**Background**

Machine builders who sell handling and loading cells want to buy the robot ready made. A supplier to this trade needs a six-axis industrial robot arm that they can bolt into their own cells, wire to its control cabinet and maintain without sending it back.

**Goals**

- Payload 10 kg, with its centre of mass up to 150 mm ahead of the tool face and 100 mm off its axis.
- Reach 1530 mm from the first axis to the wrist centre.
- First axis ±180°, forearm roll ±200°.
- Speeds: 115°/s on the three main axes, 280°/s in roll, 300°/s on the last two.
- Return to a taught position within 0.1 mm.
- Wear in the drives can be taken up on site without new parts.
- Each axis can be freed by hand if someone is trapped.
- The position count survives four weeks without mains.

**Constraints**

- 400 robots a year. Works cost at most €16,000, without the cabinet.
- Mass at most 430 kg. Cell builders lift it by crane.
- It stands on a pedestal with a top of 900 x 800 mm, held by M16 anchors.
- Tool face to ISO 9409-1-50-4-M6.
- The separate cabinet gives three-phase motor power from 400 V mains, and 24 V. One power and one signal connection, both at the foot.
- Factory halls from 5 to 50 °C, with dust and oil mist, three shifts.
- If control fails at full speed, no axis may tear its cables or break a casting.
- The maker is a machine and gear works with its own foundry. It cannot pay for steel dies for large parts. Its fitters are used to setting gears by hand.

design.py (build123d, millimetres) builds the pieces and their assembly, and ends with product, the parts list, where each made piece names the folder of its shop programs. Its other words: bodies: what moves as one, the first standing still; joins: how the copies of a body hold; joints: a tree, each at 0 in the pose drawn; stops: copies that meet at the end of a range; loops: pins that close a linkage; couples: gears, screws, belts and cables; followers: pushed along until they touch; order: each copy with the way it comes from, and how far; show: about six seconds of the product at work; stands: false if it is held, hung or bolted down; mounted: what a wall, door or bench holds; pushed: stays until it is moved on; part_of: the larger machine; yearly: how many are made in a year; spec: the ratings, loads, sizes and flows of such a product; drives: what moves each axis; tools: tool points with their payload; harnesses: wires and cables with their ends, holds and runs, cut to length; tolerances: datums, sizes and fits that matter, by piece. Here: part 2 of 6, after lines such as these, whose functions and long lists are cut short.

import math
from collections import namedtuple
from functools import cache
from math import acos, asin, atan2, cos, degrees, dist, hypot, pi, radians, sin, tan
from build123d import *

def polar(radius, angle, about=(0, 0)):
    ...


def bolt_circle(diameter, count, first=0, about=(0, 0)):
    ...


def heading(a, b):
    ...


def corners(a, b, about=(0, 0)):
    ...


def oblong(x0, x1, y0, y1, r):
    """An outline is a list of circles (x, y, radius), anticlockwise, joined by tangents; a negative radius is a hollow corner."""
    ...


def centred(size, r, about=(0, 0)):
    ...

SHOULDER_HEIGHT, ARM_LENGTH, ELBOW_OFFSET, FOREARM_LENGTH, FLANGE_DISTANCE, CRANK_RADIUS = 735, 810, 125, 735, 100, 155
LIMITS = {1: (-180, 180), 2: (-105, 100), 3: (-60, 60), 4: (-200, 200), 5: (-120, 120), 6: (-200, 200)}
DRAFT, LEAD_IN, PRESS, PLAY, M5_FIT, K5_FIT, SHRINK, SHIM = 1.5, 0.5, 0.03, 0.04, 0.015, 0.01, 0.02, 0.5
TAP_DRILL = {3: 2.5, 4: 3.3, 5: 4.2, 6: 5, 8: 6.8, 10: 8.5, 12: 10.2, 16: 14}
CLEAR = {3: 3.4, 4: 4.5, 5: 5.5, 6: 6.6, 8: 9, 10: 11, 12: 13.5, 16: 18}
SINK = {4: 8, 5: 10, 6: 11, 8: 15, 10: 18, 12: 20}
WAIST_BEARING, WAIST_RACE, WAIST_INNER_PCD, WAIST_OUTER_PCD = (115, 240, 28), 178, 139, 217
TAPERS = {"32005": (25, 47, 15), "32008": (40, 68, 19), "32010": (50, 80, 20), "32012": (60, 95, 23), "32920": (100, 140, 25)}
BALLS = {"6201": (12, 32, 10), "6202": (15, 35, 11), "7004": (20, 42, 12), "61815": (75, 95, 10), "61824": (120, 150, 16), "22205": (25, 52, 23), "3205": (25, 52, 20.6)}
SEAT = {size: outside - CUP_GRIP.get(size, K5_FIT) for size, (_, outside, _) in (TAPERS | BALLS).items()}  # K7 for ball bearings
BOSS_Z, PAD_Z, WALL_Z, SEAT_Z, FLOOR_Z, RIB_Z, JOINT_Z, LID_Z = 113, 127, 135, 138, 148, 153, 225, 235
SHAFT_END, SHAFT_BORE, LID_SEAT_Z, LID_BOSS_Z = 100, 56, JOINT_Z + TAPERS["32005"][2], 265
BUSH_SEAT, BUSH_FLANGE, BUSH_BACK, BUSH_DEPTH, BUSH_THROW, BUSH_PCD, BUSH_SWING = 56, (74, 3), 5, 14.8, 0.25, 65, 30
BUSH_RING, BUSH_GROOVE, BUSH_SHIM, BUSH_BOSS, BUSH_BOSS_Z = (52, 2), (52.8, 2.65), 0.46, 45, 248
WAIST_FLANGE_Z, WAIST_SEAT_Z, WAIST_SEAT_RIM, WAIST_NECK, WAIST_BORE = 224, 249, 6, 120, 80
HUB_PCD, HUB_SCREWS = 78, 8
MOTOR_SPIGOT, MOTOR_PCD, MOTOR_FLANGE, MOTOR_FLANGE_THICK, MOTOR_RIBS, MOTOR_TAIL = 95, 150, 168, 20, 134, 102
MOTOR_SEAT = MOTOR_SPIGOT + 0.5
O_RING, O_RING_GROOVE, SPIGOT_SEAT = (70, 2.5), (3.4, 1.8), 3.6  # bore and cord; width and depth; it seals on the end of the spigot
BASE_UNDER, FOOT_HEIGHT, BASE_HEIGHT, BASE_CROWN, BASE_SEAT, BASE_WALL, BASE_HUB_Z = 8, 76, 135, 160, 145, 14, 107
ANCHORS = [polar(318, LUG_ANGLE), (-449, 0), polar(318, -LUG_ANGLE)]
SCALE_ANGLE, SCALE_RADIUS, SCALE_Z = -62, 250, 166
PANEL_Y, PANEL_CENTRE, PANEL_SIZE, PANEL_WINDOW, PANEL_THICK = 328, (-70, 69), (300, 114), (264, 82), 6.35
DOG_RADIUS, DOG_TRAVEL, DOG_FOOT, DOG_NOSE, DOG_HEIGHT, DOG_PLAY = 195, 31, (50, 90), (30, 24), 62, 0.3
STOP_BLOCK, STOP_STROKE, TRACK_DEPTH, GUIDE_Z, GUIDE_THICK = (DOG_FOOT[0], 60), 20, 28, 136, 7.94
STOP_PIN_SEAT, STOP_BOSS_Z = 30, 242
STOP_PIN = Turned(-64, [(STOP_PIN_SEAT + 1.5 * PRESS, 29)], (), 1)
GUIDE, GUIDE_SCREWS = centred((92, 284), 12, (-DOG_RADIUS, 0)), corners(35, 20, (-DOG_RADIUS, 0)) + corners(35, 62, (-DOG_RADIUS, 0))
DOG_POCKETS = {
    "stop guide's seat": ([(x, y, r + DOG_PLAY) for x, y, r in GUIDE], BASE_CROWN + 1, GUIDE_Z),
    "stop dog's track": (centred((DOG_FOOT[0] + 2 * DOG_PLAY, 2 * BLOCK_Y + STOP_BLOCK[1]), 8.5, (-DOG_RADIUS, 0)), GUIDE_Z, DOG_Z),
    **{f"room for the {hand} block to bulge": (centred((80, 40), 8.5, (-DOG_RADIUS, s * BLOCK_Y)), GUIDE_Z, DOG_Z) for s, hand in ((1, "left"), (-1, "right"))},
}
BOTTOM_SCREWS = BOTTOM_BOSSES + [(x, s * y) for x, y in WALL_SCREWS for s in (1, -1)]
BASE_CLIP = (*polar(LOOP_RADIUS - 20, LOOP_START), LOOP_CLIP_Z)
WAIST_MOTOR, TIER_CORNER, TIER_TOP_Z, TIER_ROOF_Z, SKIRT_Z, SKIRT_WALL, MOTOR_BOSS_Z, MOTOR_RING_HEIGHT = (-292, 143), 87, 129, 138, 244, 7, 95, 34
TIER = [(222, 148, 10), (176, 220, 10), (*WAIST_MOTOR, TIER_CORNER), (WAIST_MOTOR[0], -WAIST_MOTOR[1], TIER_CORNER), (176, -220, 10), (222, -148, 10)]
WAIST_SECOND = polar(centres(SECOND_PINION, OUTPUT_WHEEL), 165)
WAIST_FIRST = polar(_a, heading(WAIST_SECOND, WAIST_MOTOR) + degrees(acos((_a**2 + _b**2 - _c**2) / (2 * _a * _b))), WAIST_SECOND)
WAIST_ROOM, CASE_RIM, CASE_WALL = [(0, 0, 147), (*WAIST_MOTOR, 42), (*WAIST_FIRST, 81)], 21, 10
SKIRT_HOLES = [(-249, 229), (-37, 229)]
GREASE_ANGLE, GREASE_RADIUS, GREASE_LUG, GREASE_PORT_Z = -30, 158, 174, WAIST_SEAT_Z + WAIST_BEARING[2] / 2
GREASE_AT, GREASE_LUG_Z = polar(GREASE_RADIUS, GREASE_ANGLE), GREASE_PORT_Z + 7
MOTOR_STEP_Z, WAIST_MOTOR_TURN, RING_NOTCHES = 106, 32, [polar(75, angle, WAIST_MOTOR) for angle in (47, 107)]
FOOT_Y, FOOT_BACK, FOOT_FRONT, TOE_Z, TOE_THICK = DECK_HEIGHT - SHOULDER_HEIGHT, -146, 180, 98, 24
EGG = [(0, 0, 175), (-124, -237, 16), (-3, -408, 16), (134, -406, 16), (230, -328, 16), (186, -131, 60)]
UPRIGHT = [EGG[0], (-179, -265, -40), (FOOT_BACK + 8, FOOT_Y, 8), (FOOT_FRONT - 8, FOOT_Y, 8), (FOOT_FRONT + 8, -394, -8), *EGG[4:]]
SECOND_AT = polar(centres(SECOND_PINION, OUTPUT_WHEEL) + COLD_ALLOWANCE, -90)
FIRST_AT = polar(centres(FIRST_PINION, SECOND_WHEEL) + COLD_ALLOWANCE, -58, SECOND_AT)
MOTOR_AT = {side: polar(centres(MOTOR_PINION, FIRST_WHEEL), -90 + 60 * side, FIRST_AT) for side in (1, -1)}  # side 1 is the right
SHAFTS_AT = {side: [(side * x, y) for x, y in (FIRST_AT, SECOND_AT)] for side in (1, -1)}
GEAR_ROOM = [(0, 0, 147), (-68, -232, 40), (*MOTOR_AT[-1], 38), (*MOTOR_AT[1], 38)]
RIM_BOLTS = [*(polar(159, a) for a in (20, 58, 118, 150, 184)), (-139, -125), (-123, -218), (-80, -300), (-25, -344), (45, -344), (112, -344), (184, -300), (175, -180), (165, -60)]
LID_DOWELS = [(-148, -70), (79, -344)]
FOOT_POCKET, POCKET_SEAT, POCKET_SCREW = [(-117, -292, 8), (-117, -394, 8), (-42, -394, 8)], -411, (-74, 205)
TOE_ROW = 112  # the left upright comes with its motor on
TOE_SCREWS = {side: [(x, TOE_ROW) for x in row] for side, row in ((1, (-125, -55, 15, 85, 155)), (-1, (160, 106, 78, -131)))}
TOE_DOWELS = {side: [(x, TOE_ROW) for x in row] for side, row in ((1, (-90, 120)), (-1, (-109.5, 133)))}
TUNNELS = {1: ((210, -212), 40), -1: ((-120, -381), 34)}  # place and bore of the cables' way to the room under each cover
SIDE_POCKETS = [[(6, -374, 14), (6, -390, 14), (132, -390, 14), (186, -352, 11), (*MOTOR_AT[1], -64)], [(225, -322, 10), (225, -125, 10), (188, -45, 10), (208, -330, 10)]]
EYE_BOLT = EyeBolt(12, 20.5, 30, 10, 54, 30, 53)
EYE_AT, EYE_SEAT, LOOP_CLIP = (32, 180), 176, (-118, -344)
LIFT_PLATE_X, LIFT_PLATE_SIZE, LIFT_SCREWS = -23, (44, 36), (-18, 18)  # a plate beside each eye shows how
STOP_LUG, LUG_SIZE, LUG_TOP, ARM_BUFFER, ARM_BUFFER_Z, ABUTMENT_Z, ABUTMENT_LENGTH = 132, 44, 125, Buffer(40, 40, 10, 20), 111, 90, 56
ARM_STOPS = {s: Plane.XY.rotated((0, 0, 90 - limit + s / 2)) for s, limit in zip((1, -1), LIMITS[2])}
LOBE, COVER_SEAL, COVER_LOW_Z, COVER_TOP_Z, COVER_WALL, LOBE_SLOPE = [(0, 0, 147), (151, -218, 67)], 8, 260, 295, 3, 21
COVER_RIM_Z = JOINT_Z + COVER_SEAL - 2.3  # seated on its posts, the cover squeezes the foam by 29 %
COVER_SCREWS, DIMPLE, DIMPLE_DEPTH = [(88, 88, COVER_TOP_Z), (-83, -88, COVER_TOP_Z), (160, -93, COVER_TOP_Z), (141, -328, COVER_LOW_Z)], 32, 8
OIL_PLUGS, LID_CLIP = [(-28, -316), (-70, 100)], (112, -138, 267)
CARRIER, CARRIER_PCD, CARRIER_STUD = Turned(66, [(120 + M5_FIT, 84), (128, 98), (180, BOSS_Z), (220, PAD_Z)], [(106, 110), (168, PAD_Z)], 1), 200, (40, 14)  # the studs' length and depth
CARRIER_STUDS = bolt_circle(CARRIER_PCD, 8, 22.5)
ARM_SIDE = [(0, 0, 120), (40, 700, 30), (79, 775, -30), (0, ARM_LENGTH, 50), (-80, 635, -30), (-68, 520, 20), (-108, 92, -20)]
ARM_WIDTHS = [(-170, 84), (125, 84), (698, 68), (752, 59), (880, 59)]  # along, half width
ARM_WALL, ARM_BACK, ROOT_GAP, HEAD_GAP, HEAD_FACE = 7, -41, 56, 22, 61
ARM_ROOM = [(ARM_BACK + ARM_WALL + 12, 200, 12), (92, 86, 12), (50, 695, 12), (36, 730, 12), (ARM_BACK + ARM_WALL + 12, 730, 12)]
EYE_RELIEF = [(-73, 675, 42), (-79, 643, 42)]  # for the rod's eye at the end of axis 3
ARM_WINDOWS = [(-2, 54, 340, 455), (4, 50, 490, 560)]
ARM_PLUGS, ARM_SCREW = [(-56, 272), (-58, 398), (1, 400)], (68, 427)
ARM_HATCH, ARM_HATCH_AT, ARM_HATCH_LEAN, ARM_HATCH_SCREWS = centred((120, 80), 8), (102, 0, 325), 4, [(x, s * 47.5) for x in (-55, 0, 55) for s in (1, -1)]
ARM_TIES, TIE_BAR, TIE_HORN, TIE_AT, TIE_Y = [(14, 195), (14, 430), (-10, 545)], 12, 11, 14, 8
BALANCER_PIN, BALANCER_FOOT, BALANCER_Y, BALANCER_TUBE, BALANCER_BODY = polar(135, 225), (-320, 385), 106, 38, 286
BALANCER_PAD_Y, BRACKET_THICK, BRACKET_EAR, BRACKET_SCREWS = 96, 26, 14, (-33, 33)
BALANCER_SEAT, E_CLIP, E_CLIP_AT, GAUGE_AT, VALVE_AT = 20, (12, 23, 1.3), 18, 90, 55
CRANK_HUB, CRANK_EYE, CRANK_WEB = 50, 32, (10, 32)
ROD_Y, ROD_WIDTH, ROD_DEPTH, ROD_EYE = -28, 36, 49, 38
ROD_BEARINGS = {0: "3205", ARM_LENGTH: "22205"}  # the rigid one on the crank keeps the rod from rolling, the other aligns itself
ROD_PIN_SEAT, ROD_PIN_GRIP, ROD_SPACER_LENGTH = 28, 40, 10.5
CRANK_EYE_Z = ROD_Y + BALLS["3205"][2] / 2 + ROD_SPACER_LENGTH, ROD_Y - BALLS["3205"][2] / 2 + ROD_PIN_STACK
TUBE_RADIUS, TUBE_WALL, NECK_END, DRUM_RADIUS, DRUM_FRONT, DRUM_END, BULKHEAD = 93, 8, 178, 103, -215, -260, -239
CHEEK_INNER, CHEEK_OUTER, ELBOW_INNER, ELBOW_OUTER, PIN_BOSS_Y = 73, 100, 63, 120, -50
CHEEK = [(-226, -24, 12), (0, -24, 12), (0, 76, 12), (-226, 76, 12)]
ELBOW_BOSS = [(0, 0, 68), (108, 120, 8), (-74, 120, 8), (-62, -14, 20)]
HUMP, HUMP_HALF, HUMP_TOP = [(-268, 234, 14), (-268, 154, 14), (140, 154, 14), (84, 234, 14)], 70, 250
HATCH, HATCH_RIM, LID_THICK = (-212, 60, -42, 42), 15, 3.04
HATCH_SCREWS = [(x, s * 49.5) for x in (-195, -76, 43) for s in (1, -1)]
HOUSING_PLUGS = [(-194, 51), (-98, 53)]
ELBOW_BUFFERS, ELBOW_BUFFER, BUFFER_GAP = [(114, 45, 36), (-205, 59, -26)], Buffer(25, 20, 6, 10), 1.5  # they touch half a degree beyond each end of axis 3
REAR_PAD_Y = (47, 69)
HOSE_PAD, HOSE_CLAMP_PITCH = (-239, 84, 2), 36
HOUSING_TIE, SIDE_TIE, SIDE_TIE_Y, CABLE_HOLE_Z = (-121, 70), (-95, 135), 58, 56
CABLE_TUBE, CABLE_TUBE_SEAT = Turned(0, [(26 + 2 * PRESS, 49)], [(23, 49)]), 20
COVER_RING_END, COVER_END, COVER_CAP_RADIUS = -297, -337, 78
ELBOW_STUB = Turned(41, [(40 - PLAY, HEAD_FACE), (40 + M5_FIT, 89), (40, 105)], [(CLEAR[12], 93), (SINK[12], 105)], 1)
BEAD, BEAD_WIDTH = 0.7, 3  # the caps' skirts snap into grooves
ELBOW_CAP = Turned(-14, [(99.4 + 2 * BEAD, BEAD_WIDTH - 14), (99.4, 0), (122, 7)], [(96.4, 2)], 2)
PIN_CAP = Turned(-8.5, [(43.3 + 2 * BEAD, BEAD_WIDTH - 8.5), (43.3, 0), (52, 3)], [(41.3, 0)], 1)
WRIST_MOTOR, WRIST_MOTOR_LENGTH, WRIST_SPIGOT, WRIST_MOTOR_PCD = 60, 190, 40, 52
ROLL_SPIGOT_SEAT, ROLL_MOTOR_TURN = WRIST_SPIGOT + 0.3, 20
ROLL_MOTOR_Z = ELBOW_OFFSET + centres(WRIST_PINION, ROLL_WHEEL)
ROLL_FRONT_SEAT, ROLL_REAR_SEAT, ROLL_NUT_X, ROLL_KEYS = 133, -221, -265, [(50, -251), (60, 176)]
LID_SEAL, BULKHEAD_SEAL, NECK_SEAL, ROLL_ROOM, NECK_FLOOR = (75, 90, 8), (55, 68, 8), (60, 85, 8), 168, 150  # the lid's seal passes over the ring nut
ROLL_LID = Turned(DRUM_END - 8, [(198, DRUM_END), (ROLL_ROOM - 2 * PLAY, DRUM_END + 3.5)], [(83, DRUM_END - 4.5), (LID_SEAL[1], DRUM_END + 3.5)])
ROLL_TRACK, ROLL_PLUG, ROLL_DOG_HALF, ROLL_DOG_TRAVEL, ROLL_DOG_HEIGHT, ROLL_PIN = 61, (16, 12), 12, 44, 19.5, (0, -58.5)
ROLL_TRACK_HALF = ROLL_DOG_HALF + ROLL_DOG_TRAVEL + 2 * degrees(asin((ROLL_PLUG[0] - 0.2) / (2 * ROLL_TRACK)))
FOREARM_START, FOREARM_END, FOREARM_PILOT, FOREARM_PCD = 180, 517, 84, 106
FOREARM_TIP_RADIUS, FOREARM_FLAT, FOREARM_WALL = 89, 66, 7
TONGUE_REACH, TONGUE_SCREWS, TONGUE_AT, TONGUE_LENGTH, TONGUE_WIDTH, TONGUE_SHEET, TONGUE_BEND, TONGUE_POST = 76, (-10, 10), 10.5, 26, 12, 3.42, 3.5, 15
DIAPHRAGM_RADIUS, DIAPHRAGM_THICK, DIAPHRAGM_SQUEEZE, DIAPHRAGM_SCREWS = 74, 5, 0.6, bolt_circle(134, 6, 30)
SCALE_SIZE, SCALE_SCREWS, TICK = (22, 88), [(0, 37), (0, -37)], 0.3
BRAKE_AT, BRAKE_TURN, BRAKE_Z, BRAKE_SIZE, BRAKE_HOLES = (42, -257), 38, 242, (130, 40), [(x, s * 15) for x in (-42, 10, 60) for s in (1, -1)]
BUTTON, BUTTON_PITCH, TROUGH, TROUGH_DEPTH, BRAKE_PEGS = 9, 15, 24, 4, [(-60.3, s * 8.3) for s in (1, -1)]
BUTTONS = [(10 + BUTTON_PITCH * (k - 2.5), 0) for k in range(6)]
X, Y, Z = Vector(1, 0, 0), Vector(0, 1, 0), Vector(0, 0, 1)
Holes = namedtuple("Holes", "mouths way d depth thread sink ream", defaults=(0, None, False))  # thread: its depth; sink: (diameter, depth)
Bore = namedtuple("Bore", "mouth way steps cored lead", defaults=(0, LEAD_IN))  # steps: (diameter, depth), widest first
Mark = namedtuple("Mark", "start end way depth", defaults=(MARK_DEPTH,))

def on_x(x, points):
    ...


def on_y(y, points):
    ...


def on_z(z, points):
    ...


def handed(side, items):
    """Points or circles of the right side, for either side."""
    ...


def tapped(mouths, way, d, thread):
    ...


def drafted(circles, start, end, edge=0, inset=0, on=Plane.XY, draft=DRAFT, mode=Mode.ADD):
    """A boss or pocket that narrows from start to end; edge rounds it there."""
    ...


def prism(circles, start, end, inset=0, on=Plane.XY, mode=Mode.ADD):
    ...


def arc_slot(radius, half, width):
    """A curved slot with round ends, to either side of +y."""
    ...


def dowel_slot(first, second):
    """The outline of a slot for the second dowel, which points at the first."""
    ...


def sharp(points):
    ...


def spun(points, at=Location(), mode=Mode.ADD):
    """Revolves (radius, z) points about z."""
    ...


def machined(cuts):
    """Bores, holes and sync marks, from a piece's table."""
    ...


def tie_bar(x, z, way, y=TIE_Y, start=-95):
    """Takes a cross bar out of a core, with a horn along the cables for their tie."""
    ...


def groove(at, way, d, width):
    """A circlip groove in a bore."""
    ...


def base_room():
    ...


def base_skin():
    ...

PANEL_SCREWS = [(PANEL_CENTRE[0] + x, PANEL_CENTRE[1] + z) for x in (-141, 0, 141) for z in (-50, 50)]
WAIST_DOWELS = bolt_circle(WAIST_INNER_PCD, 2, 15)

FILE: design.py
BASE_CUTS = {
    "anchor holes": Holes(on_z(FOOT_HEIGHT, ANCHORS), -Z, CLEAR[16], FOOT_HEIGHT),
    "bearing screws": Holes(on_z(BASE_HUB_Z, bolt_circle(WAIST_INNER_PCD, 12)), Z, CLEAR[8], BASE_SEAT - BASE_HUB_Z + 1, sink=(SINK[8], 2)),
    "bearing dowels": Holes(on_z(BASE_SEAT, WAIST_DOWELS), -Z, 8, 14, ream=True),
    "stop guide screws": tapped(on_z(GUIDE_Z, GUIDE_SCREWS), -Z, 8, 20),
    "scale screws": tapped([(*polar(y, SCALE_ANGLE + 90, polar(SCALE_RADIUS, SCALE_ANGLE)), SCALE_Z) for _, y in SCALE_SCREWS], -Z, 3, 8),
    "bottom plate screws": tapped(on_z(BASE_UNDER, BOTTOM_SCREWS), Z, 5, 13),
    "clip screw": tapped([BASE_CLIP], Z, 5, 12),
    "connector plate screws": tapped(on_y(PANEL_Y, PANEL_SCREWS), -Y, 5, 11),
}


def make_base():
    with BuildPart() as base:
        add(base_skin())
        add(base_room(), mode=Mode.SUBTRACT)
        for pocket in DOG_POCKETS.values():
            prism(*pocket, mode=Mode.SUBTRACT)
        machined(BASE_CUTS)
    return base.part


# ======== Waist gearbox
WAIST_RIM_SCREWS = [*(polar(158, a) for a in (-84, -50, -17, 17, 50, 80)), (-90, 171), (-195, 184), (-296, 196), (-345, 150), (-351, 60), (-310, -17), (-216, -66), (-131, -110)]
WAIST_RIM_DOWELS = [polar(158, 0), (-262, -42)]
WAIST_BEARING_SCREWS = bolt_circle(WAIST_OUTER_PCD, 12, 15)  # class 10.9 at 34 N m, two diameters deep in iron
TRUNK_SCREWS, DECK_CLIPS = [(-TONGUE_REACH, y) for y in TONGUE_SCREWS], [(130, 14)]
WAIST_FILLER, WAIST_DRAIN = (-120, -20), (-312, 150)  # the drain overhangs the base when the waist is turned aside
BRACKET_HOLES = [(BALANCER_FOOT[0] + x, BRACKET_THICK / 2 - BALANCER_PAD_Y) for x in BRACKET_SCREWS]
WAIST_RIBS = [  # from the case's wall to the skirt, under the uprights and the balancer's bracket
    *([(x, s * 152), (x, s * 221)] for x, s in ((27, 1), (17, -1))), *([(102, s * 121), (160, s * 221)] for s in (1, -1)),
    [(-90, 171), (-67, 221)], [(-74, -135), (-74, -221)], [(-195, 184), (-195, 221)], [(-370, BRACKET_HOLES[0][1]), (-174, BRACKET_HOLES[0][1])],
]


@cache
def waist_housing_casting():
    with BuildPart() as housing:
        drafted(TIER, SKIRT_Z, TIER_TOP_Z, edge=4, draft=1.1)
        drafted([(*WAIST_MOTOR, TIER_CORNER - 4)], TIER_TOP_Z + 6, MOTOR_BOSS_Z)
        drafted(oblong(WAIST_MOTOR[0] - 8, FOOT_BACK - 3, WALL_Z - 10, JOINT_Z, 6), TIER_TOP_Z + 6, MOTOR_STEP_Z, edge=3)
        for s in (1, -1):
            drafted(oblong(FOOT_BACK, FOOT_FRONT, *sorted((s * TOE_Z, s * (JOINT_Z - 3))), 6), TIER_TOP_Z + 1, PAD_Z)
        drafted(oblong(FOOT_BACK + 4, FOOT_FRONT - 4, -TOE_Z - 10, TOE_Z + 10, 6), TIER_TOP_Z + 1, PAD_Z)
        drafted([(x, y, 17) for x, y in BRACKET_HOLES], TIER_TOP_Z + 1, PAD_Z)
        drafted([(*WAIST_FIRST, 41)], MOTOR_BOSS_Z, TIER_TOP_Z, mode=Mode.SUBTRACT)  # a niche for the first shaft's bush
        drafted(TIER, SKIRT_Z, TIER_ROOF_Z, inset=SKIRT_WALL, draft=1.1, mode=Mode.SUBTRACT)
        drafted(WAIST_ROOM, TIER_ROOF_Z - 1, JOINT_Z, inset=-CASE_WALL, draft=1.1)
        for x, y in WAIST_RIM_SCREWS + WAIST_RIM_DOWELS + [GREASE_AT]:
            drafted([(x, y, 11.5)], TIER_ROOF_Z - 1, JOINT_Z, draft=1.1)
        for ends in WAIST_RIBS:
            drafted([(x, y, 5) for x, y in ends], TIER_ROOF_Z - 1, JOINT_Z - 25, draft=1.1)
        drafted(oblong(DOG_RADIUS - 45, DOG_RADIUS, -20, 20, 6), TIER_ROOF_Z - 1, JOINT_Z - 3, draft=1.1)
        drafted(oblong(DOG_RADIUS - 27, DOG_RADIUS + 34, -27, 27, 6), TIER_ROOF_Z - 1, STOP_BOSS_Z, draft=1.1)
        drafted(WAIST_ROOM, JOINT_Z, TIER_ROOF_Z, edge=5, draft=1.1, mode=Mode.SUBTRACT)
        drafted([(DOG_RADIUS, 0, 11.5)], STOP_BOSS_Z + 1, TIER_ROOF_Z + 3, edge=4, mode=Mode.SUBTRACT)
        threads = DECK_CLIPS + BRACKET_HOLES + [WAIST_FILLER] + [(POCKET_SCREW[0], s * POCKET_SCREW[1]) for s in (1, -1)]
        for boss in ([(0, 0, 86)], [(*WAIST_SECOND, 42)], [(*WAIST_FIRST, 42)], *([(-131, s * TOE_ROW, 13), (160, s * TOE_ROW, 13)] for s in (1, -1)), *([(x, y, 13)] for x, y in threads)):
            drafted(boss, TIER_ROOF_Z - 1, RIB_Z, draft=8)
        drafted([(0, 0, 50)], RIB_Z + 1, PAD_Z - 1, draft=3, mode=Mode.SUBTRACT)
        drafted([(*WAIST_MOTOR, 44)], MOTOR_BOSS_Z - 1, TIER_ROOF_Z + 6, draft=7, mode=Mode.SUBTRACT)
    return housing.part


def bush_places(first, second):
    """Centre and turn of the two shafts' bushes. At mid setting the throw lies square to the line of centres that it sets."""
    turns = heading(second, first) + 90, heading((0, 0), second) + 90
    return [(polar(-BUSH_THROW, turn, shaft), turn) for shaft, turn in zip((first, second), turns)]


def shaft_seats(z, shafts):
    """From the outside of a case or of its lid, at height z: the recess for each bush's flange, and the bore right through."""
    way, seat, end = (Z, SEAT_Z - BUSH_BACK, RIB_Z) if z < JOINT_Z else (-Z, LID_SEAT_Z + BUSH_BACK - BUSH_SHIM, JOINT_Z)
    places = bush_places(*shafts)
    seats = {f"bush seat {k}": Bore((*at, z), way, [(BUSH_FLANGE[0] + 1, abs(seat - z)), (BUSH_SEAT, abs(end - z) + 1)], 0, 0.8) for k, (at, _) in enumerate(places, 1)}
    return seats | {f"bush screws {k}": tapped(on_z(seat, bolt_circle(BUSH_PCD, 4, turn + 45, at)), way, 4, 10.5) for k, (at, turn) in enumerate(places, 1)}


WAIST_HOUSING_CUTS = {
    **shaft_seats(PAD_Z, (WAIST_FIRST, WAIST_SECOND)),
    "seal seat": Bore((0, 0, PAD_Z), Z, [(120, 15), (108, RIB_Z - PAD_Z)], 96),
    "motor ring seat": Bore((*WAIST_MOTOR, MOTOR_BOSS_Z), Z, [(MOTOR_SEAT, 5)], 84),
    "motor screws": tapped(on_z(MOTOR_BOSS_Z, bolt_circle(MOTOR_PCD, 4, 45 + WAIST_MOTOR_TURN, WAIST_MOTOR)), Z, 8, 20),
    "jacking screws of the ring": Holes(on_z(MOTOR_BOSS_Z, RING_NOTCHES), Z, 8, 25, 22.5, (24, 8)),
    "upright screws": tapped([(x, s * y, PAD_Z) for s in (1, -1) for x, y in TOE_SCREWS[s] + [POCKET_SCREW]], Z, 10, 18.5),
    "upright dowels": Holes([(x, s * y, PAD_Z) for s in (1, -1) for x, y in TOE_DOWELS[s]], Z, 8, 14, ream=True),
    "clip screws": tapped(on_z(PAD_Z, TRUNK_SCREWS + DECK_CLIPS), Z, 5, 12),
    "bracket screws": tapped(on_z(PAD_Z, BRACKET_HOLES), Z, 8, 18),
    "oil filler": Holes([(*WAIST_FILLER, PAD_Z)], Z, 12, 27, 18, (20, 2)),
    "diaphragm screws": tapped(on_z(PAD_Z, DIAPHRAGM_SCREWS), Z, 4, 11),
    "grease nipple": Holes([(*GREASE_AT, PAD_Z)], Z, 6, 50, 8),
    "grease way": Holes([(*GREASE_AT, JOINT_Z)], -Z, TAP_DRILL[6], 50),
    "accessory holes": tapped(on_y(WAIST_MOTOR[1] + TIER_CORNER, SKIRT_HOLES), -Y, 4, SKIRT_WALL + 2),
    "stop pin seat": Bore((DOG_RADIUS, 0, STOP_BOSS_Z), -Z, [(STOP_PIN_SEAT, -STOP_PIN.start)], 19),
    "sync mark, over the scale": Mark(*on_z(SKIRT_Z, [polar(SCALE_RADIUS + r, -SCALE_ANGLE) for r in (-2, 13)]), -Z, 3),
    "floor screws": tapped(on_z(JOINT_Z, WAIST_RIM_SCREWS), -Z, 8, 17),
    "floor dowels": Holes(on_z(JOINT_Z, WAIST_RIM_DOWELS), -Z, 8, 14, ream=True),
}


def make_waist_housing():
    with BuildPart() as housing:
        add(waist_housing_casting())
        machined(WAIST_HOUSING_CUTS)
    return housing.part


@cache
def waist_floor_casting():
    with BuildPart() as floor:
        drafted(WAIST_ROOM, JOINT_Z, LID_Z + 2, inset=-CASE_RIM)
        drafted([(0, 0, 131)], LID_Z, WAIST_SEAT_Z + WAIST_SEAT_RIM, draft=8)
        fillet(floor.edges(Select.NEW), 4)
        for x, y in (WAIST_SECOND, WAIST_FIRST):
            drafted([(x, y, BUSH_BOSS)], LID_Z, BUSH_BOSS_Z, edge=3, draft=8)
        drafted(oblong(112, GREASE_LUG, -11, 11, 3), JOINT_Z, GREASE_LUG_Z, on=Plane.XY.rotated((0, 0, GREASE_ANGLE)))
        drafted([(0, 0, 87)], WAIST_SEAT_Z + WAIST_SEAT_RIM + 1, JOINT_Z - 1, draft=3, mode=Mode.SUBTRACT)
    return floor.part


WAIST_FLOOR_CUTS = {
    **shaft_seats(BUSH_BOSS_Z, (WAIST_FIRST, WAIST_SECOND)),
    "bearing seat": Bore((0, 0, GREASE_LUG_Z), -Z, [(WAIST_BEARING[1] + 3 * PLAY, GREASE_LUG_Z - WAIST_SEAT_Z)], 168, 0),
    "seal seat": Bore((0, 0, WAIST_SEAT_Z), -Z, [(190, 16.5), (180, WAIST_SEAT_Z - JOINT_Z)], 168),
    "gap in the rim for the bush": Bore((*WAIST_SECOND, WAIST_SEAT_Z + WAIST_SEAT_RIM), -Z, [(2 * BUSH_BOSS, WAIST_SEAT_Z + WAIST_SEAT_RIM - BUSH_BOSS_Z)], 0, 0),
    "bearing screws": tapped(on_z(WAIST_SEAT_Z, WAIST_BEARING_SCREWS), -Z, 8, 17.5),
    "grease way": Holes([(*GREASE_AT, JOINT_Z)], Z, TAP_DRILL[6], GREASE_PORT_Z - JOINT_Z + 1),
    "grease way to the bearing": Holes([(*polar(GREASE_LUG, GREASE_ANGLE), GREASE_PORT_Z)], Vector(polar(-1, GREASE_ANGLE)), 5, GREASE_LUG - WAIST_BEARING[1] / 2 + 1, 10),
    "rim screws": Holes(on_z(LID_Z + 2, WAIST_RIM_SCREWS), -Z, CLEAR[8], 12, sink=(SINK[8], 2)),
    "dowels": Holes(on_z(JOINT_Z, WAIST_RIM_DOWELS[:1]), Z, 8, 13, ream=True),
    "drain": Holes([(*WAIST_DRAIN, LID_Z + 2)], -Z, 12, 19, 16, (20, 2)),
}


def make_waist_floor():
    with BuildPart() as floor:
        add(waist_floor_casting())
        machined(WAIST_FLOOR_CUTS)
        prism(dowel_slot(*WAIST_RIM_DOWELS), JOINT_Z, LID_Z + 3, mode=Mode.SUBTRACT)
    return floor.part


# ======== Uprights
def upright_pads(side):
    return [(0, 0, 112)], [(*SECOND_AT, BUSH_BOSS), (*FIRST_AT, BUSH_BOSS)], [(*MOTOR_AT[side], MOTOR_FLANGE / 2 + 2)], *[[(*LOOP_CLIP, 19)]] * (side > 0)


def abutment(s, start, end, spare=0, r=5):
    """An outline in the plane of one stop of axis 2; start and end count from its buffer's seat."""
    seat = LUG_SIZE / 2 + ARM_BUFFER.height
    return oblong(STOP_LUG - LUG_SIZE / 2 - spare, STOP_LUG + LUG_SIZE / 2 + spare, *sorted((s * (seat + start), s * (seat + end))), r)


BUFFER_SEATS = [(abutment(s, -18, 0, 10, 8.5), ABUTMENT_Z, WALL_Z - 2, 0, plane) for s, plane in ARM_STOPS.items()]


@cache
def upright_casting(side):
    with BuildPart() as upright:
        drafted(handed(side, UPRIGHT), JOINT_Z, WALL_Z, edge=4, draft=1.1)
        drafted(oblong(-52, 52, 130, EYE_SEAT + 3, 8), JOINT_Z - 12, WALL_Z + 16, edge=3)
        drafted(handed(side, oblong(FOOT_BACK + 4, FOOT_FRONT - 4, FOOT_Y - 12, FOOT_Y + TOE_THICK + 3, 5)), WALL_Z + 6, TOE_Z)
        prism(sharp([(-300, FOOT_Y), (300, FOOT_Y), (300, EYE_SEAT), (-300, EYE_SEAT)]), 0, JOINT_Z, mode=Mode.INTERSECT)
        for pad in upright_pads(side):
            drafted(handed(side, pad), WALL_Z + 1, PAD_Z, draft=8)
        drafted([(0, 0, 82)], PAD_Z + 1, BOSS_Z, draft=8)
        for s in (1, -1) * (side > 0):
            drafted(abutment(s, -3.5, ABUTMENT_LENGTH, 2), WALL_Z + 1, ABUTMENT_Z, edge=3, on=ARM_STOPS[s])
        drafted(handed(side, GEAR_ROOM), JOINT_Z, FLOOR_Z, edge=5, mode=Mode.SUBTRACT)
        for boss in ([(0, 0, 84 if side > 0 else 110)], [(*SECOND_AT, 41), (*FIRST_AT, 41)]):
            drafted(handed(side, boss), FLOOR_Z - 1, RIB_Z, draft=8)
        drafted(handed(side, FOOT_POCKET), JOINT_Z, 170, edge=4, draft=2, mode=Mode.SUBTRACT)
        for pocket in SIDE_POCKETS:
            drafted(handed(side, pocket), JOINT_Z, RIB_Z, edge=4, draft=2, mode=Mode.SUBTRACT)
        drafted([(0, 0, 56)], RIB_Z + 1, BOSS_Z - 1, draft=3, mode=Mode.SUBTRACT)
    return upright.part


def motor_screws(side):
    return handed(side, bolt_circle(MOTOR_PCD, 4, heading(MOTOR_AT[side], FIRST_AT) + 45, MOTOR_AT[side]))


def rim_bolts(side, blind=False):
    """Those under the motor's flange are blind, from the lid's side, and leave its sealing face whole."""
    return handed(side, [at for at in RIM_BOLTS if (dist(at, MOTOR_AT[side]) < (MOTOR_FLANGE + SINK[8]) / 2) == blind])


def upright_cuts(side):
    cuts = {
        **shaft_seats(PAD_Z, SHAFTS_AT[side]),
        "output bearing seat": Bore((0, 0, RIB_Z), -Z, [(SEAT["32920"], TAPERS["32920"][2])], 104),
        "seal seat": Bore((0, 0, BOSS_Z), Z, [(120, 16)], 104),
        "motor seat": Bore((*handed(side, [MOTOR_AT[side]])[0], PAD_Z), Z, [(MOTOR_SEAT, SPIGOT_SEAT), (56, 5), (46, FLOOR_Z - PAD_Z + 1)]),
        "motor screws": tapped(on_z(PAD_Z, motor_screws(side)), Z, 8, 15),
        "rim bolts": Holes(on_z(PAD_Z, rim_bolts(side)), Z, CLEAR[8], JOINT_Z - PAD_Z, sink=(SINK[8], WALL_Z - PAD_Z + 9)),
        "blind rim screws": tapped(on_z(JOINT_Z, rim_bolts(side, True)), -Z, 8, 17),
        "lid dowels": Holes(on_z(JOINT_Z, handed(side, LID_DOWELS)), -Z, 8, 14, ream=True),
        "toe screws": Holes(on_y(FOOT_Y, handed(side, TOE_SCREWS[side])), Y, CLEAR[10], TOE_THICK + 4),
        "toe dowels": Holes(on_y(FOOT_Y, handed(side, TOE_DOWELS[side][:1])), Y, 8, TOE_THICK + 4, ream=True),
        "pocket screw": Holes(on_y(FOOT_Y, handed(side, [POCKET_SCREW])), Y, CLEAR[10], POCKET_SEAT - FOOT_Y + 2),
        "lifting eye": tapped(on_y(EYE_SEAT, [EYE_AT]), -Y, EYE_BOLT.d, 2 * EYE_BOLT.d),
        "lifting plate screws": tapped(on_y(EYE_SEAT, [(LIFT_PLATE_X + x, EYE_AT[1]) for x in LIFT_SCREWS]), -Y, 3, 8),
        "cable tunnel": Bore((*TUNNELS[side][0], WALL_Z), Z, [(TUNNELS[side][1], RIB_Z - WALL_Z + 4)], 0, 2),
    }
    if side > 0:
        for s, plane in ARM_STOPS.items():
            cuts[f"buffer {s}"] = tapped([plane.from_local_coords((STOP_LUG, s * (LUG_SIZE / 2 + ARM_BUFFER.height), ARM_BUFFER_Z))], s * plane.y_dir, ARM_BUFFER.stud, ARM_BUFFER.length + 3)
        return cuts | {"clip screw": tapped(on_z(PAD_Z, [LOOP_CLIP]), Z, 5, 12), "sync mark": Mark((0, 150, WALL_Z), (0, 172, WALL_Z), Z)}
    return cuts | {"carrier studs": tapped(on_z(PAD_Z, CARRIER_STUDS), Z, 8, CARRIER_STUD[1] + 2)}


def screw_seats(side):
    """Flats milled from the side under the heads of the foot screws: outline, from, to."""
    toe = [(handed(side, oblong(x - 17, x + 17, FOOT_Y + TOE_THICK, FOOT_Y + TOE_THICK + 16, 7)), TOE_Z, z + 11) for x, z in TOE_SCREWS[side]]
    return toe + [(handed(side, oblong(POCKET_SCREW[0] - 16, POCKET_SCREW[0] + 16, POCKET_SEAT, POCKET_SEAT + 20, 7)), JOINT_Z, POCKET_SCREW[1] - 11)]


def toe_slot(side):
    """For the toe's second dowel: outline, from, to."""
    return handed(side, dowel_slot(*TOE_DOWELS[side])), -FOOT_Y, -FOOT_Y - TOE_THICK - 4


def o_ring_groove(side):
    """In the floor of the motor's seat: centre, mean diameter, width, depth."""
    return (*handed(side, [MOTOR_AT[side]])[0], PAD_Z + SPIGOT_SEAT), sum(O_RING), *O_RING_GROOVE


def upright(side):
    centre, d, width, depth = o_ring_groove(side)
    with BuildPart() as piece:
        add(upright_casting(side))
        machined(upright_cuts(side))
        prism(*toe_slot(side), on=Plane.XZ, mode=Mode.SUBTRACT)
        spun(corners(width / 2, depth, (d / 2, 0)), Pos(centre), Mode.SUBTRACT)
        for seat in screw_seats(side) + BUFFER_SEATS * (side > 0):
            prism(*seat, mode=Mode.SUBTRACT)
    return piece.part


def make_right_upright():
    return upright(1)


def make_left_upright():
    return upright(-1)


def post_tops(side):
    return [(x, y, z - DIMPLE_DEPTH - COVER_WALL) for x, y, z in handed(side, COVER_SCREWS)]


def on_brake_board(z, points):
    return [(*polar(y, BRAKE_TURN + 90, polar(x, BRAKE_TURN, BRAKE_AT)), z) for x, y in points]


@cache
def gear_lid_casting(side):
    with BuildPart() as lid:
        drafted(handed(side, GEAR_ROOM), JOINT_Z, LID_Z + 2, inset=-CASE_RIM)
        drafted([(0, 0, 88)], LID_Z, LID_BOSS_Z, draft=15)
        fillet(lid.edges(Select.NEW), 5)
        drafted(handed(side, [(*SECOND_AT, BUSH_BOSS), (*FIRST_AT, BUSH_BOSS)]), LID_Z, BUSH_BOSS_Z, edge=3, draft=8)
        fillet(lid.edges(Select.NEW), 4)
        for x, y, z in post_tops(side) + [LID_CLIP] * (side > 0):
            drafted([(x, y, 12)], LID_Z, z, draft=3)
            fillet(lid.edges(Select.NEW), 3)
        for x, y, z in on_brake_board(BRAKE_Z, BRAKE_HOLES) * (side < 0):
            drafted([(x, y, 5)], LID_Z, z, draft=10)
        drafted([(0, 0, 56)], LID_BOSS_Z + 1, JOINT_Z - 1, draft=3, mode=Mode.SUBTRACT)
    return lid.part


def gear_lid_cuts(side):
    return {
        **shaft_seats(BUSH_BOSS_Z, SHAFTS_AT[side]),
        "output bearing and seal seat": Bore((0, 0, JOINT_Z), Z, [(SEAT["32920"], TAPERS["32920"][2] + SHIM), (120, LID_BOSS_Z - JOINT_Z)], 104),
        "rim bolts": Holes(on_z(LID_Z + 2, handed(side, RIM_BOLTS)), -Z, CLEAR[8], 12, sink=(24, 2)),
        "dowels": Holes(on_z(JOINT_Z, handed(side, LID_DOWELS[:1])), Z, 8, 13, ream=True),
        "oil plugs": Holes(on_z(LID_Z + 2, handed(side, OIL_PLUGS)), -Z, 12, 19, 16, (20, 2)),
        "cover screws": tapped(post_tops(side), -Z, 6, 14),
    } | ({"clip screw": tapped([LID_CLIP], -Z, 5, 12)} if side > 0 else {"brake board screws": tapped(on_brake_board(BRAKE_Z, BRAKE_HOLES), -Z, 3, 8)})


def gear_lid(side):
    with BuildPart() as lid:
        add(gear_lid_casting(side))
        machined(gear_lid_cuts(side))
        prism(handed(side, dowel_slot(*LID_DOWELS)), JOINT_Z, LID_Z + 3, mode=Mode.SUBTRACT)
    return lid.part

def make_right_gear_lid():
    return gear_lid(1)


def make_left_gear_lid():
    return gear_lid(-1)


def cover_form(side, less, rim=COVER_RIM_Z):
    """The egg cover's outside (less = 0) or inside (less = its wall)."""
    slope = degrees(atan2(LOBE_SLOPE, COVER_TOP_Z - COVER_LOW_Z))
    with BuildPart() as form:
        drafted(handed(side, EGG), rim, COVER_LOW_Z - less, edge=5 - less, inset=less + (rim - COVER_RIM_Z) * tan(radians(3)), draft=3)
        drafted(handed(side, LOBE), COVER_LOW_Z - less, COVER_TOP_Z - less, edge=9 - less, inset=less * tan(radians(45 - slope / 2)) - LOBE_SLOPE, draft=slope)
        for x, y, z in handed(side, COVER_SCREWS):
            drafted([(x, y, DIMPLE / 2 + less / cos(radians(30)))], z, z - DIMPLE_DEPTH - less, edge=2 + less, draft=30, mode=Mode.SUBTRACT)
            fillet(form.edges().filter_by(GeomType.CIRCLE).filter_by(lambda e: dist(e.arc_center, (x, y, z - less)) < 0.01), 4.5 - less)
        if side < 0:
            trough = [(x, y, TROUGH / 2 + less * tan(radians(30))) for x, y, _ in on_brake_board(0, BUTTONS[::5])]
            drafted(trough, COVER_LOW_Z - less, COVER_LOW_Z - TROUGH_DEPTH - less, edge=1 + less, draft=30, mode=Mode.SUBTRACT)
            fillet(form.edges(Select.LAST).group_by(Axis.Z)[-1], 4 - less)
    return form.part


def cover_cuts(side):
    cuts = {"screws": Holes([(x, y, z + COVER_WALL) for x, y, z in post_tops(side)], -Z, 7, COVER_WALL + 1)}
    return cuts if side > 0 else cuts | {"buttons": Holes(on_brake_board(COVER_LOW_Z - TROUGH_DEPTH, BUTTONS), -Z, BUTTON + 2, COVER_WALL + 1)}


def egg_cover(side):
    with BuildPart() as cover:
        add(cover_form(side, 0))
        add(cover_form(side, COVER_WALL), mode=Mode.SUBTRACT)
        machined(cover_cuts(side))
    return cover.part


def make_right_cover():
    return egg_cover(1)


def make_left_cover():
    return egg_cover(-1)


# ======== Lower arm
def arm_half_width(z):
    return next(a + (b - a) * (z - z0) / (z1 - z0) for (z0, a), (z1, b) in zip(ARM_WIDTHS, ARM_WIDTHS[1:]) if z <= z1)


def arm_taper(less):
    prism(sharp([(half - less, z) for z, half in ARM_WIDTHS] + [(less - half, z) for z, half in ARM_WIDTHS[::-1]]), -250, 250, on=Plane.YZ, mode=Mode.INTERSECT)


def buffer_pad(limit, buffer, root, r=2.5):
    """The pad that stands square to an elbow buffer at one end of axis 3; root: the x where it joins the wall."""
    x, _, z = buffer
    face = polar(z - ELBOW_BUFFER.height - BUFFER_GAP - r, 90 - limit, (0, ARM_LENGTH))
    a, b = (polar(x + s * ELBOW_BUFFER.d / 2, -limit, face) for s in (1, -1))
    return [(*a, r), (*b, r), (root, b[1], r), (root, a[1], r)]


FRONT_PAD, REAR_PAD = buffer_pad(LIMITS[3][1], ELBOW_BUFFERS[0], 50), buffer_pad(LIMITS[3][0], ELBOW_BUFFERS[1], ARM_BACK + 1)
ARM_FRONT = Plane(ARM_HATCH_AT, x_dir=Z, z_dir=X).rotated((0, -ARM_HATCH_LEAN, 0))


@cache
def lower_arm_skin():
    with BuildPart() as skin:
        for s in (1, -1):
            drafted(ARM_SIDE, 0, s * 90, on=Plane.XZ, draft=1.1)
        arm_taper(0)
        fillet([e for e in skin.edges() if min(abs((e @ t).Y) for t in (0, 1)) > 50 and not (abs((e % 0.5).X) > 0.999 and e.geom_type == GeomType.LINE)], 4)
        drafted([(0, 0, 80)], 80, SHAFT_END + 3, on=Plane.XZ, draft=40)
        drafted(centred((LUG_SIZE + 1, LUG_SIZE + 1), 4, (0, STOP_LUG)), 80, LUG_TOP, edge=2, on=Plane.XZ, draft=1.1)  # the lug that meets the stops
        prism(ARM_HATCH, -8, 0, -HATCH_RIM, ARM_FRONT)
        drafted([(0, 0, 92)], -80, -87, on=Plane.XZ, draft=30)
        drafted([(*BALANCER_PIN, 22), (BALANCER_PIN[0] / 2, BALANCER_PIN[1] / 2, 46)], -ROOT_GAP, -82, edge=3, on=Plane.XZ)
        drafted([(*BALANCER_PIN, 17)], -80, -BALANCER_PAD_Y, on=Plane.XZ)
        for s in (1, -1):
            drafted([(0, ARM_LENGTH, 40)], s * 57, s * HEAD_FACE, on=Plane.XZ)
            drafted(FRONT_PAD, 0, s * 58, inset=-1, on=Plane.XZ, draft=1.1)
            drafted(REAR_PAD, 0, s * REAR_PAD_Y[1], inset=-1.5, on=Plane.XZ, draft=1.1)
    return skin.part


@cache
def lower_arm_room():
    with BuildPart() as room:
        prism(ARM_ROOM, -90, 90, on=Plane.XZ)
        prism(EYE_RELIEF, -90, 90, -ARM_WALL, Plane.XZ, Mode.SUBTRACT)
        prism(EYE_RELIEF, -90, 90, on=Plane.XZ)
        prism(oblong(-130, ARM_BACK, 130, 650, 5), -90, 90, on=Plane.XZ)  # the channel that the rod sinks into
        arm_taper(ARM_WALL)
        prism(oblong(-90, ARM_BACK - 0.5, ROD_Y - 25, ROD_Y + 25, 5), 660, 880)  # room for the rod while the buffers give
        for s in (1, -1):
            prism(REAR_PAD, s * REAR_PAD_Y[0], s * 90, on=Plane.XZ, mode=Mode.SUBTRACT)
        prism([(-170, -170, 0), (-8, -170, 0), (-8, -106, 0), (0, 0, 105), (ARM_BACK, 190, 0), (-170, 190, 0)], -ROOT_GAP, ROOT_GAP, on=Plane.XZ)
        prism(oblong(-24, 30, -50, 10, 8), 110, 215)  # cable window in the bulkhead
        prism(sharp([(-70, 722), (20, 722), (70, 760), (70, 880), (-70, 880)]), -HEAD_GAP, HEAD_GAP, on=Plane.XZ)
        for window in ARM_WINDOWS:
            prism(oblong(*window, 8), ARM_BACK - 2, ARM_BACK + ARM_WALL + 2, on=Plane.YZ)
        prism(ARM_HATCH, -20, 5, on=ARM_FRONT)
        for x, z in ARM_TIES:
            tie_bar(x, z, Z)
    return room.part


ROOT_CLIP, ROOT_POST = (20, 60), 35
HUB_DOWELS = bolt_circle(HUB_PCD, 2, 180 / HUB_SCREWS)
LOWER_ARM_CUTS = {
    "shaft pilot": Bore((0, -SHAFT_END - 3, 0), Y, [(100 + 3 * PLAY, 3), (SHAFT_BORE, SHAFT_END + 3 - ROOT_GAP)]),
    "support bearing seat": Bore((0, 87, 0), -Y, [(SEAT["61824"], 19), (142, 87 - ROOT_GAP)], 130),
    "shaft screws": Holes(on_y(-ROOT_GAP, bolt_circle(HUB_PCD, HUB_SCREWS)), -Y, CLEAR[10], SHAFT_END - ROOT_GAP, sink=(SINK[10], 11)),
    "shaft dowels": Holes(on_y(-SHAFT_END, HUB_DOWELS), Y, 8, 14, ream=True),
    "balancer pin seat": Bore(*on_y(BALANCER_PAD_Y, [BALANCER_PIN]), -Y, [(BALANCER_SEAT, BRACKET_THICK)]),
    "way for a drift": Holes(on_y(BALANCER_PAD_Y - BRACKET_THICK, [BALANCER_PIN]), -Y, 8, BALANCER_PAD_Y - BRACKET_THICK - ROOT_GAP + 1),
    "clip screw": tapped(on_y(-ROOT_GAP, [ROOT_CLIP]), -Y, 5, 12),
    **{f"stub seat {s}": Bore((0, s * HEAD_FACE, ARM_LENGTH), -s * Y, [(40, HEAD_FACE - ELBOW_STUB.start)]) for s in (1, -1)},
    **{f"stub screw {s}": tapped([(0, s * ELBOW_STUB.start, ARM_LENGTH)], -s * Y, 12, 23) for s in (1, -1)},
    **{f"accessory holes {s}": Holes([(x, s * (arm_half_width(z) + 0.5), z) for x, z in ARM_PLUGS], -s * Y, 12, ARM_WALL + 2, sink=(18, 1.5)) for s in (1, -1)},
    "accessory screw": Holes([(ARM_SCREW[0], -arm_half_width(ARM_SCREW[1]) - 0.5, ARM_SCREW[1])], Y, 5, 12, 10, (11, 1.5)),
    "lid screws": tapped([ARM_FRONT.from_local_coords(at) for at in ARM_HATCH_SCREWS], -ARM_FRONT.z_dir, 5, 16),
    "sync mark of axis 2": Mark((0, -LUG_TOP, STOP_LUG), (0, -LUG_TOP, STOP_LUG + LUG_SIZE / 2 + 1), Y, 2.5),
    "sync mark of axis 3": Mark(*on_y(arm_half_width(730), [(0, 730), (0, 742)]), -Y, 3),
}


def make_lower_arm():
    with BuildPart() as arm:
        add(lower_arm_skin())
        add(lower_arm_room(), mode=Mode.SUBTRACT)
        machined(LOWER_ARM_CUTS)
    return arm.part


# ======== Crank and rod
@cache
def crank_casting():
    with BuildPart() as crank:
        drafted([(0, 0, CRANK_HUB + 3), (CRANK_RADIUS, 0, CRANK_EYE)], *CRANK_WEB, edge=1.5)
        drafted([(0, 0, CRANK_HUB + 0.5)], CRANK_WEB[1] - 1, SHAFT_END, draft=1.1)
        drafted([(CRANK_RADIUS, 0, CRANK_EYE - 6)], CRANK_WEB[1] - 1, CRANK_EYE_Z[1])
        drafted([(CRANK_RADIUS, 0, CRANK_EYE - 3)], CRANK_WEB[0], CRANK_EYE_Z[0], draft=10)
        drafted([(0, 0, 25)], SHAFT_END + 1, CRANK_WEB[0] - 1, draft=2, mode=Mode.SUBTRACT)
    return crank.part


CRANK_CUTS = {
    "pin seat": Bore((CRANK_RADIUS, 0, CRANK_EYE_Z[1]), -Z, [(ROD_PIN_SEAT, CRANK_EYE_Z[1] - CRANK_EYE_Z[0] + 1)]),
    "pilot seat": Bore((0, 0, SHAFT_END), -Z, [(SHAFT_BORE, 20)], 46, 1),
    "shaft screws": tapped(on_z(SHAFT_END, bolt_circle(HUB_PCD, HUB_SCREWS)), -Z, 10, 19),
    "shaft dowels": Holes(on_z(SHAFT_END, HUB_DOWELS), -Z, 8, 14, ream=True),
}


def make_crank():
    with BuildPart() as crank:
        add(crank_casting())
        machined(CRANK_CUTS)
    return crank.part


@cache
def rod_casting():
    blend, neck = 60, 52
    side = [(0, 0, ROD_EYE), (neck, -ROD_DEPTH / 2 - blend, -blend), (ARM_LENGTH - neck, -ROD_DEPTH / 2 - blend, -blend), (ARM_LENGTH, 0, ROD_EYE), (ARM_LENGTH - neck, ROD_DEPTH / 2 + blend, -blend), (neck, ROD_DEPTH / 2 + blend, -blend)]
    with BuildPart() as rod:
        for s in (1, -1):
            drafted(side, 0, s * (ROD_WIDTH / 2 - 2), edge=3, draft=2)
            for x in (0, ARM_LENGTH):
                drafted([(x, 0, ROD_EYE - 4)], s * (ROD_WIDTH / 2 - 3), s * ROD_WIDTH / 2)
    return rod.part


ROD_CUTS = {f"seat of the {size}": Bore((x, 0, ROD_WIDTH / 2), -Z, [(SEAT[size], (ROD_WIDTH + BALLS[size][2]) / 2), (46, ROD_WIDTH)]) for x, size in ROD_BEARINGS.items()}
ROD_GROOVES = [((x, 0, BALLS[size][2] / 2), Z, 55, 2.15) for x, size in ROD_BEARINGS.items()]  # DIN 472, 52


def make_parallel_rod():
    with BuildPart() as rod:
        add(rod_casting())
        machined(ROD_CUTS)
        for ring in ROD_GROOVES:
            groove(*ring)
    return rod.part


# ======== Elbow housing
ROLL_AXIS = Plane((0, 0, ELBOW_OFFSET), x_dir=Z, z_dir=X).location
ROLL_TRACK_FLOOR = Plane((NECK_FLOOR - ROLL_PLUG[1], 0, ELBOW_OFFSET), x_dir=Y, z_dir=X)


@cache
def elbow_housing_skin():
    with BuildPart() as bosses:
        for s in (1, -1):
            drafted(ELBOW_BOSS, 0, s * (ELBOW_OUTER - 2), on=Plane.XZ, draft=1.1)
        prism(sharp([(130, -90), (130, 60), (86, 130), (-86, 130), (-130, 60), (-130, -90)]), -100, 130, on=Plane.YZ, mode=Mode.INTERSECT)
        fillet([e for e in bosses.edges().filter_by(Axis.X) if abs(e.center().Y) > ELBOW_OUTER - 3], 30)
        fillet([e for e in bosses.edges() if min(abs((e @ t).Y) for t in (0, 1)) > 80 and not (abs((e % 0.5).X) > 0.999 and 60 < e.center().Z < 100)], 5)
    with BuildPart() as cheeks:
        for s in (1, -1):
            drafted(CHEEK, 0, s * CHEEK_OUTER, edge=6, on=Plane.XZ, draft=1.1)
    with BuildPart() as skin:
        for s in (1, -1):
            drafted(HUMP, 0, s * HUMP_HALF, edge=10, on=Plane.XZ, draft=1.1)
        spun([(0, -300), (DRUM_RADIUS, -300), (DRUM_RADIUS, DRUM_FRONT - 4), (TUBE_RADIUS, DRUM_FRONT + 6), (TUBE_RADIUS, NECK_END), (0, NECK_END)], ROLL_AXIS)
        fillet(skin.edges(Select.NEW), 4)
        for part, blend in ((bosses.part, 5), (cheeks.part, 4)):
            add(part)
            fillet(skin.edges(Select.NEW), blend)
        spun([(0, -310), (DRUM_RADIUS + 2, -310), (DRUM_RADIUS + 2, DRUM_END), (0, DRUM_END)], ROLL_AXIS, Mode.SUBTRACT)
        for s in (1, -1):
            drafted([(0, 0, 61)], s * (ELBOW_OUTER - 3), s * ELBOW_OUTER, on=Plane.XZ)
        prism(oblong(*HATCH, 8), HUMP_TOP - 8, HUMP_TOP, inset=-HATCH_RIM)
        prism(oblong(-6, CHEEK_OUTER - 6, -24, 28, 3), HOSE_PAD[0], HOSE_PAD[0] + 8, on=Plane.YZ)
        x, y, z = ELBOW_BUFFERS[0]
        prism([(x, -y, 13), (x, y, 13)], z, z + 32)
    return skin.part


@cache
def elbow_housing_room():
    with BuildPart() as room:
        spun([(0, DRUM_FRONT + 3), (TUBE_RADIUS - TUBE_WALL, DRUM_FRONT + 3), (TUBE_RADIUS - TUBE_WALL, 112), (74, 121), (38, 121), (38, NECK_FLOOR + 3), (73, NECK_FLOOR + 3), (73, NECK_END + 5), (0, NECK_END + 5)], ROLL_AXIS)
        prism([(DRUM_FRONT + 9, 232, 6), (DRUM_FRONT + 9, 150, 6), (108, 150, 6), (108, 185, 6), (80, 232, 6)], TUBE_WALL - HUMP_HALF, HUMP_HALF - TUBE_WALL, on=Plane.XZ)
        prism(oblong(*HATCH, 8), 225, HUMP_TOP + 5)
        prism(sharp([(-250, -80), (200, -80), (96, 30), (70, 62), (DRUM_FRONT + 3, 62), (DRUM_FRONT + 3, 18), (-250, 18)]), -CHEEK_INNER, CHEEK_INNER, on=Plane.XZ)
        x, y, z = ELBOW_BUFFERS[1]
        for s in (1, -1):
            drafted([(0, 0, 48)], s * (CHEEK_INNER + 1), s * ELBOW_INNER, on=Plane.XZ, draft=20, mode=Mode.SUBTRACT)
            prism([(x, s * y, ELBOW_BUFFER.d / 2), (x, s * 90, ELBOW_BUFFER.d / 2)], z, z + 24, mode=Mode.SUBTRACT)
        drafted([(-CRANK_RADIUS, 0, 24)], CHEEK_INNER + 1, -PIN_BOSS_Y, on=Plane.XZ, mode=Mode.SUBTRACT)
        tie_bar(*HOUSING_TIE, -X)
        tie_bar(*SIDE_TIE, X, SIDE_TIE_Y, SIDE_TIE_Y - 7)
        spun([(0, DRUM_END - 5), (80, DRUM_END - 5), (80, BULKHEAD - 3), (31, BULKHEAD - 3), (31, DRUM_FRONT + 5), (0, DRUM_FRONT + 5)], ROLL_AXIS)
    return room.part


ROLL_MOTOR_SCREWS = bolt_circle(WRIST_MOTOR_PCD, 4, 45 + ROLL_MOTOR_TURN, (0, ROLL_MOTOR_Z))
ROLL_MOTOR_SEAT = (oblong(DRUM_FRONT, DRUM_FRONT + 20, -40, 40, 8.5), HUMP_TOP, ROLL_MOTOR_Z - WRIST_MOTOR / 2 - 1)
CAP_GROOVES = [((0, s * (ELBOW_OUTER + ELBOW_CAP.outside[0][1]), 0), -s * Y, 101, BEAD_WIDTH + 0.2) for s in (1, -1)] + [((-CRANK_RADIUS, 1 - CHEEK_OUTER - PIN_CAP.outside[0][1], 0), Y, 44.9, BEAD_WIDTH + 0.2)]
REAR_COVER_SCREWS = [polar(92, a, (0, ELBOW_OFFSET)) for a in (25, 155, 225, 315)]
ROLL_LID_SCREWS = [polar(91, angle) for angle in (55, 125, 190, 270, 350)]
ELBOW_HOUSING_CUTS = {
    "front bearing and seal seat": Bore((NECK_END, 0, ELBOW_OFFSET), -X, [(160, 15), (152, NECK_END - NECK_FLOOR), (SEAT["32012"], NECK_END - ROLL_FRONT_SEAT), (NECK_SEAL[1], NECK_END - ROLL_FRONT_SEAT + 10)], 72),
    "grease plug": Holes([(NECK_FLOOR + 6, TUBE_RADIUS, ELBOW_OFFSET)], -Y, 8, 19, 13, (12, 2)),
    "gear room and rear bearing seat": Bore((DRUM_END, 0, ELBOW_OFFSET), X, [(ROLL_ROOM, BULKHEAD - DRUM_END), (SEAT["32010"], ROLL_REAR_SEAT - DRUM_END), (BULKHEAD_SEAL[1], 49)], 60),
    "pinion room": Bore((DRUM_END, 3, ELBOW_OFFSET + 51), X, [(92, BULKHEAD - DRUM_END)], 0, 0),
    "motor seat": Bore((BULKHEAD, 0, ROLL_MOTOR_Z), X, [(ROLL_SPIGOT_SEAT, 28)], 0, 0),
    "motor screws": Holes(on_x(BULKHEAD, ROLL_MOTOR_SCREWS), X, CLEAR[5], 28, sink=(9.5, 2)),
    "cable hole": Bore((BULKHEAD, 0, CABLE_HOLE_Z), X, [(26, CABLE_TUBE_SEAT), (23.5, 28)]),
    "gear lid screws": tapped([(DRUM_END, y, ELBOW_OFFSET + z) for y, z in ROLL_LID_SCREWS], X, 4, 10),
    "rear cover screws": tapped(on_x(DRUM_END, REAR_COVER_SCREWS), X, 5, 13),
    "hose clamp screws": tapped([(*HOSE_PAD[:2], HOSE_PAD[2] + s * HOSE_CLAMP_PITCH / 2) for s in (1, -1)], X, 4, 9),
    "lid screws": tapped(on_z(HUMP_TOP, HATCH_SCREWS), -Z, 5, 14),
    **{f"elbow bearing seat {s}": Bore((0, s * ELBOW_OUTER, 0), -s * Y, [(100, 28), (SEAT["32008"], 46), (62, ELBOW_OUTER - ELBOW_INNER)], 50) for s in (1, -1)},
    "rod pin seat": Bore((-CRANK_RADIUS, -CHEEK_OUTER, 0), Y, [(54, 1), (44, 10), (ROD_PIN_SEAT, CHEEK_OUTER + PIN_BOSS_Y)], lead=0.3),
    "driver's way to the rod pin": Holes([(-CRANK_RADIUS, CHEEK_OUTER, 0)], -Y, 20, CHEEK_OUTER - CHEEK_INNER + 1, sink=(27, 1)),
    **{f"accessory holes {s}": Holes(on_y(s * CHEEK_OUTER, HOUSING_PLUGS), -s * Y, 10, 12, sink=(15, 1)) for s in (1, -1)},
    "buffers": tapped([(x, s * y, z) for x, y, z in ELBOW_BUFFERS for s in (1, -1)], Z, 6, 12),
    "sync mark of axis 3": Mark((0, CHEEK_INNER - 1, -66.3), (0, CHEEK_INNER + 17, -66.3), Z),
    "sync mark of axis 4": Mark(*on_z(ELBOW_OFFSET + TUBE_RADIUS, [(NECK_END - 16, 0), (NECK_END + 1, 0)]), -Z),
}


def make_elbow_housing():
    with BuildPart() as housing:
        add(elbow_housing_skin())
        add(elbow_housing_room(), mode=Mode.SUBTRACT)
        prism(*ROLL_MOTOR_SEAT, mode=Mode.SUBTRACT)
        machined(ELBOW_HOUSING_CUTS)
        extrude(ROLL_TRACK_FLOOR * arc_slot(ROLL_TRACK, ROLL_TRACK_HALF, ROLL_PLUG[0]), ROLL_PLUG[1], dir=X, mode=Mode.SUBTRACT)
        for ring in CAP_GROOVES:
            groove(*ring)
    return housing.part


@cache
def rear_cover_casting():
    ring, height, wall = DRUM_END - COVER_RING_END, DRUM_END - COVER_END, 5
    with BuildPart() as cover:
        drafted([(0, 0, DRUM_RADIUS)], 0, ring, edge=4)
        drafted([(0, 0, COVER_CAP_RADIUS + 1)], ring, height, edge=7, draft=3)
        fillet(cover.edges().filter_by(GeomType.CIRCLE).filter_by(lambda e: abs(e.radius - COVER_CAP_RADIUS - 1) < 0.01), 3)
        drafted([(0, 0, DRUM_RADIUS - wall - 1)], 0, ring - wall, edge=3, draft=2, mode=Mode.SUBTRACT)
        drafted([(0, 0, COVER_CAP_RADIUS + 1.5 - wall)], ring - wall - 1, height - wall, edge=3, draft=3, mode=Mode.SUBTRACT)
        for y, z in REAR_COVER_SCREWS:
            drafted([(y, z - ELBOW_OFFSET, 9)], ring - 2, 0, draft=2)
    return cover.part


COVER_CLAMP = (-4, -42)
REAR_COVER_CUTS = {
    "room for the gear lid": Bore((0, 0, 0), Z, [(ROLL_LID.outside[0][0] + 0.6, DRUM_END - ROLL_LID.start + 0.2)], 160),
    "screws": Holes([(y, z - ELBOW_OFFSET, DRUM_END - COVER_RING_END) for y, z in REAR_COVER_SCREWS], -Z, CLEAR[5], DRUM_END - COVER_RING_END, sink=(SINK[5], 7)),
    "hose clamp screws": tapped([(COVER_CLAMP[0] + s * HOSE_CLAMP_PITCH / 2, COVER_CLAMP[1], DRUM_END - COVER_END) for s in (1, -1)], -Z, 4, 7),
}


def make_rear_cover():
    with BuildPart() as cover:
        add(rear_cover_casting())
        machined(REAR_COVER_CUTS)
    return cover.part


# ======== Forearm and wrist
ALONG_X = Plane((0, 0, 0), x_dir=Y, z_dir=X).location


@cache
def forearm_skin():
    with BuildPart() as skin:
        spun([(0, FOREARM_START), (TUBE_RADIUS, FOREARM_START), (FOREARM_TIP_RADIUS, FOREARM_END), (0, FOREARM_END)], ALONG_X)
        for s in (1, -1):
            prism(sharp([(FOREARM_START + 4, s * 100), (FOREARM_START + 20, s * FOREARM_FLAT), (600, s * FOREARM_FLAT), (600, s * 100)]), -100, 100, on=Plane.XZ, mode=Mode.SUBTRACT)
        fillet([e for e in skin.edges() if abs((e @ 0.5).Z) > FOREARM_FLAT - 1 and FOREARM_START + 1 < (e @ 0.5).X < FOREARM_END - 1 and e.geom_type != GeomType.LINE and e.length > 250], 20)
    return skin.part
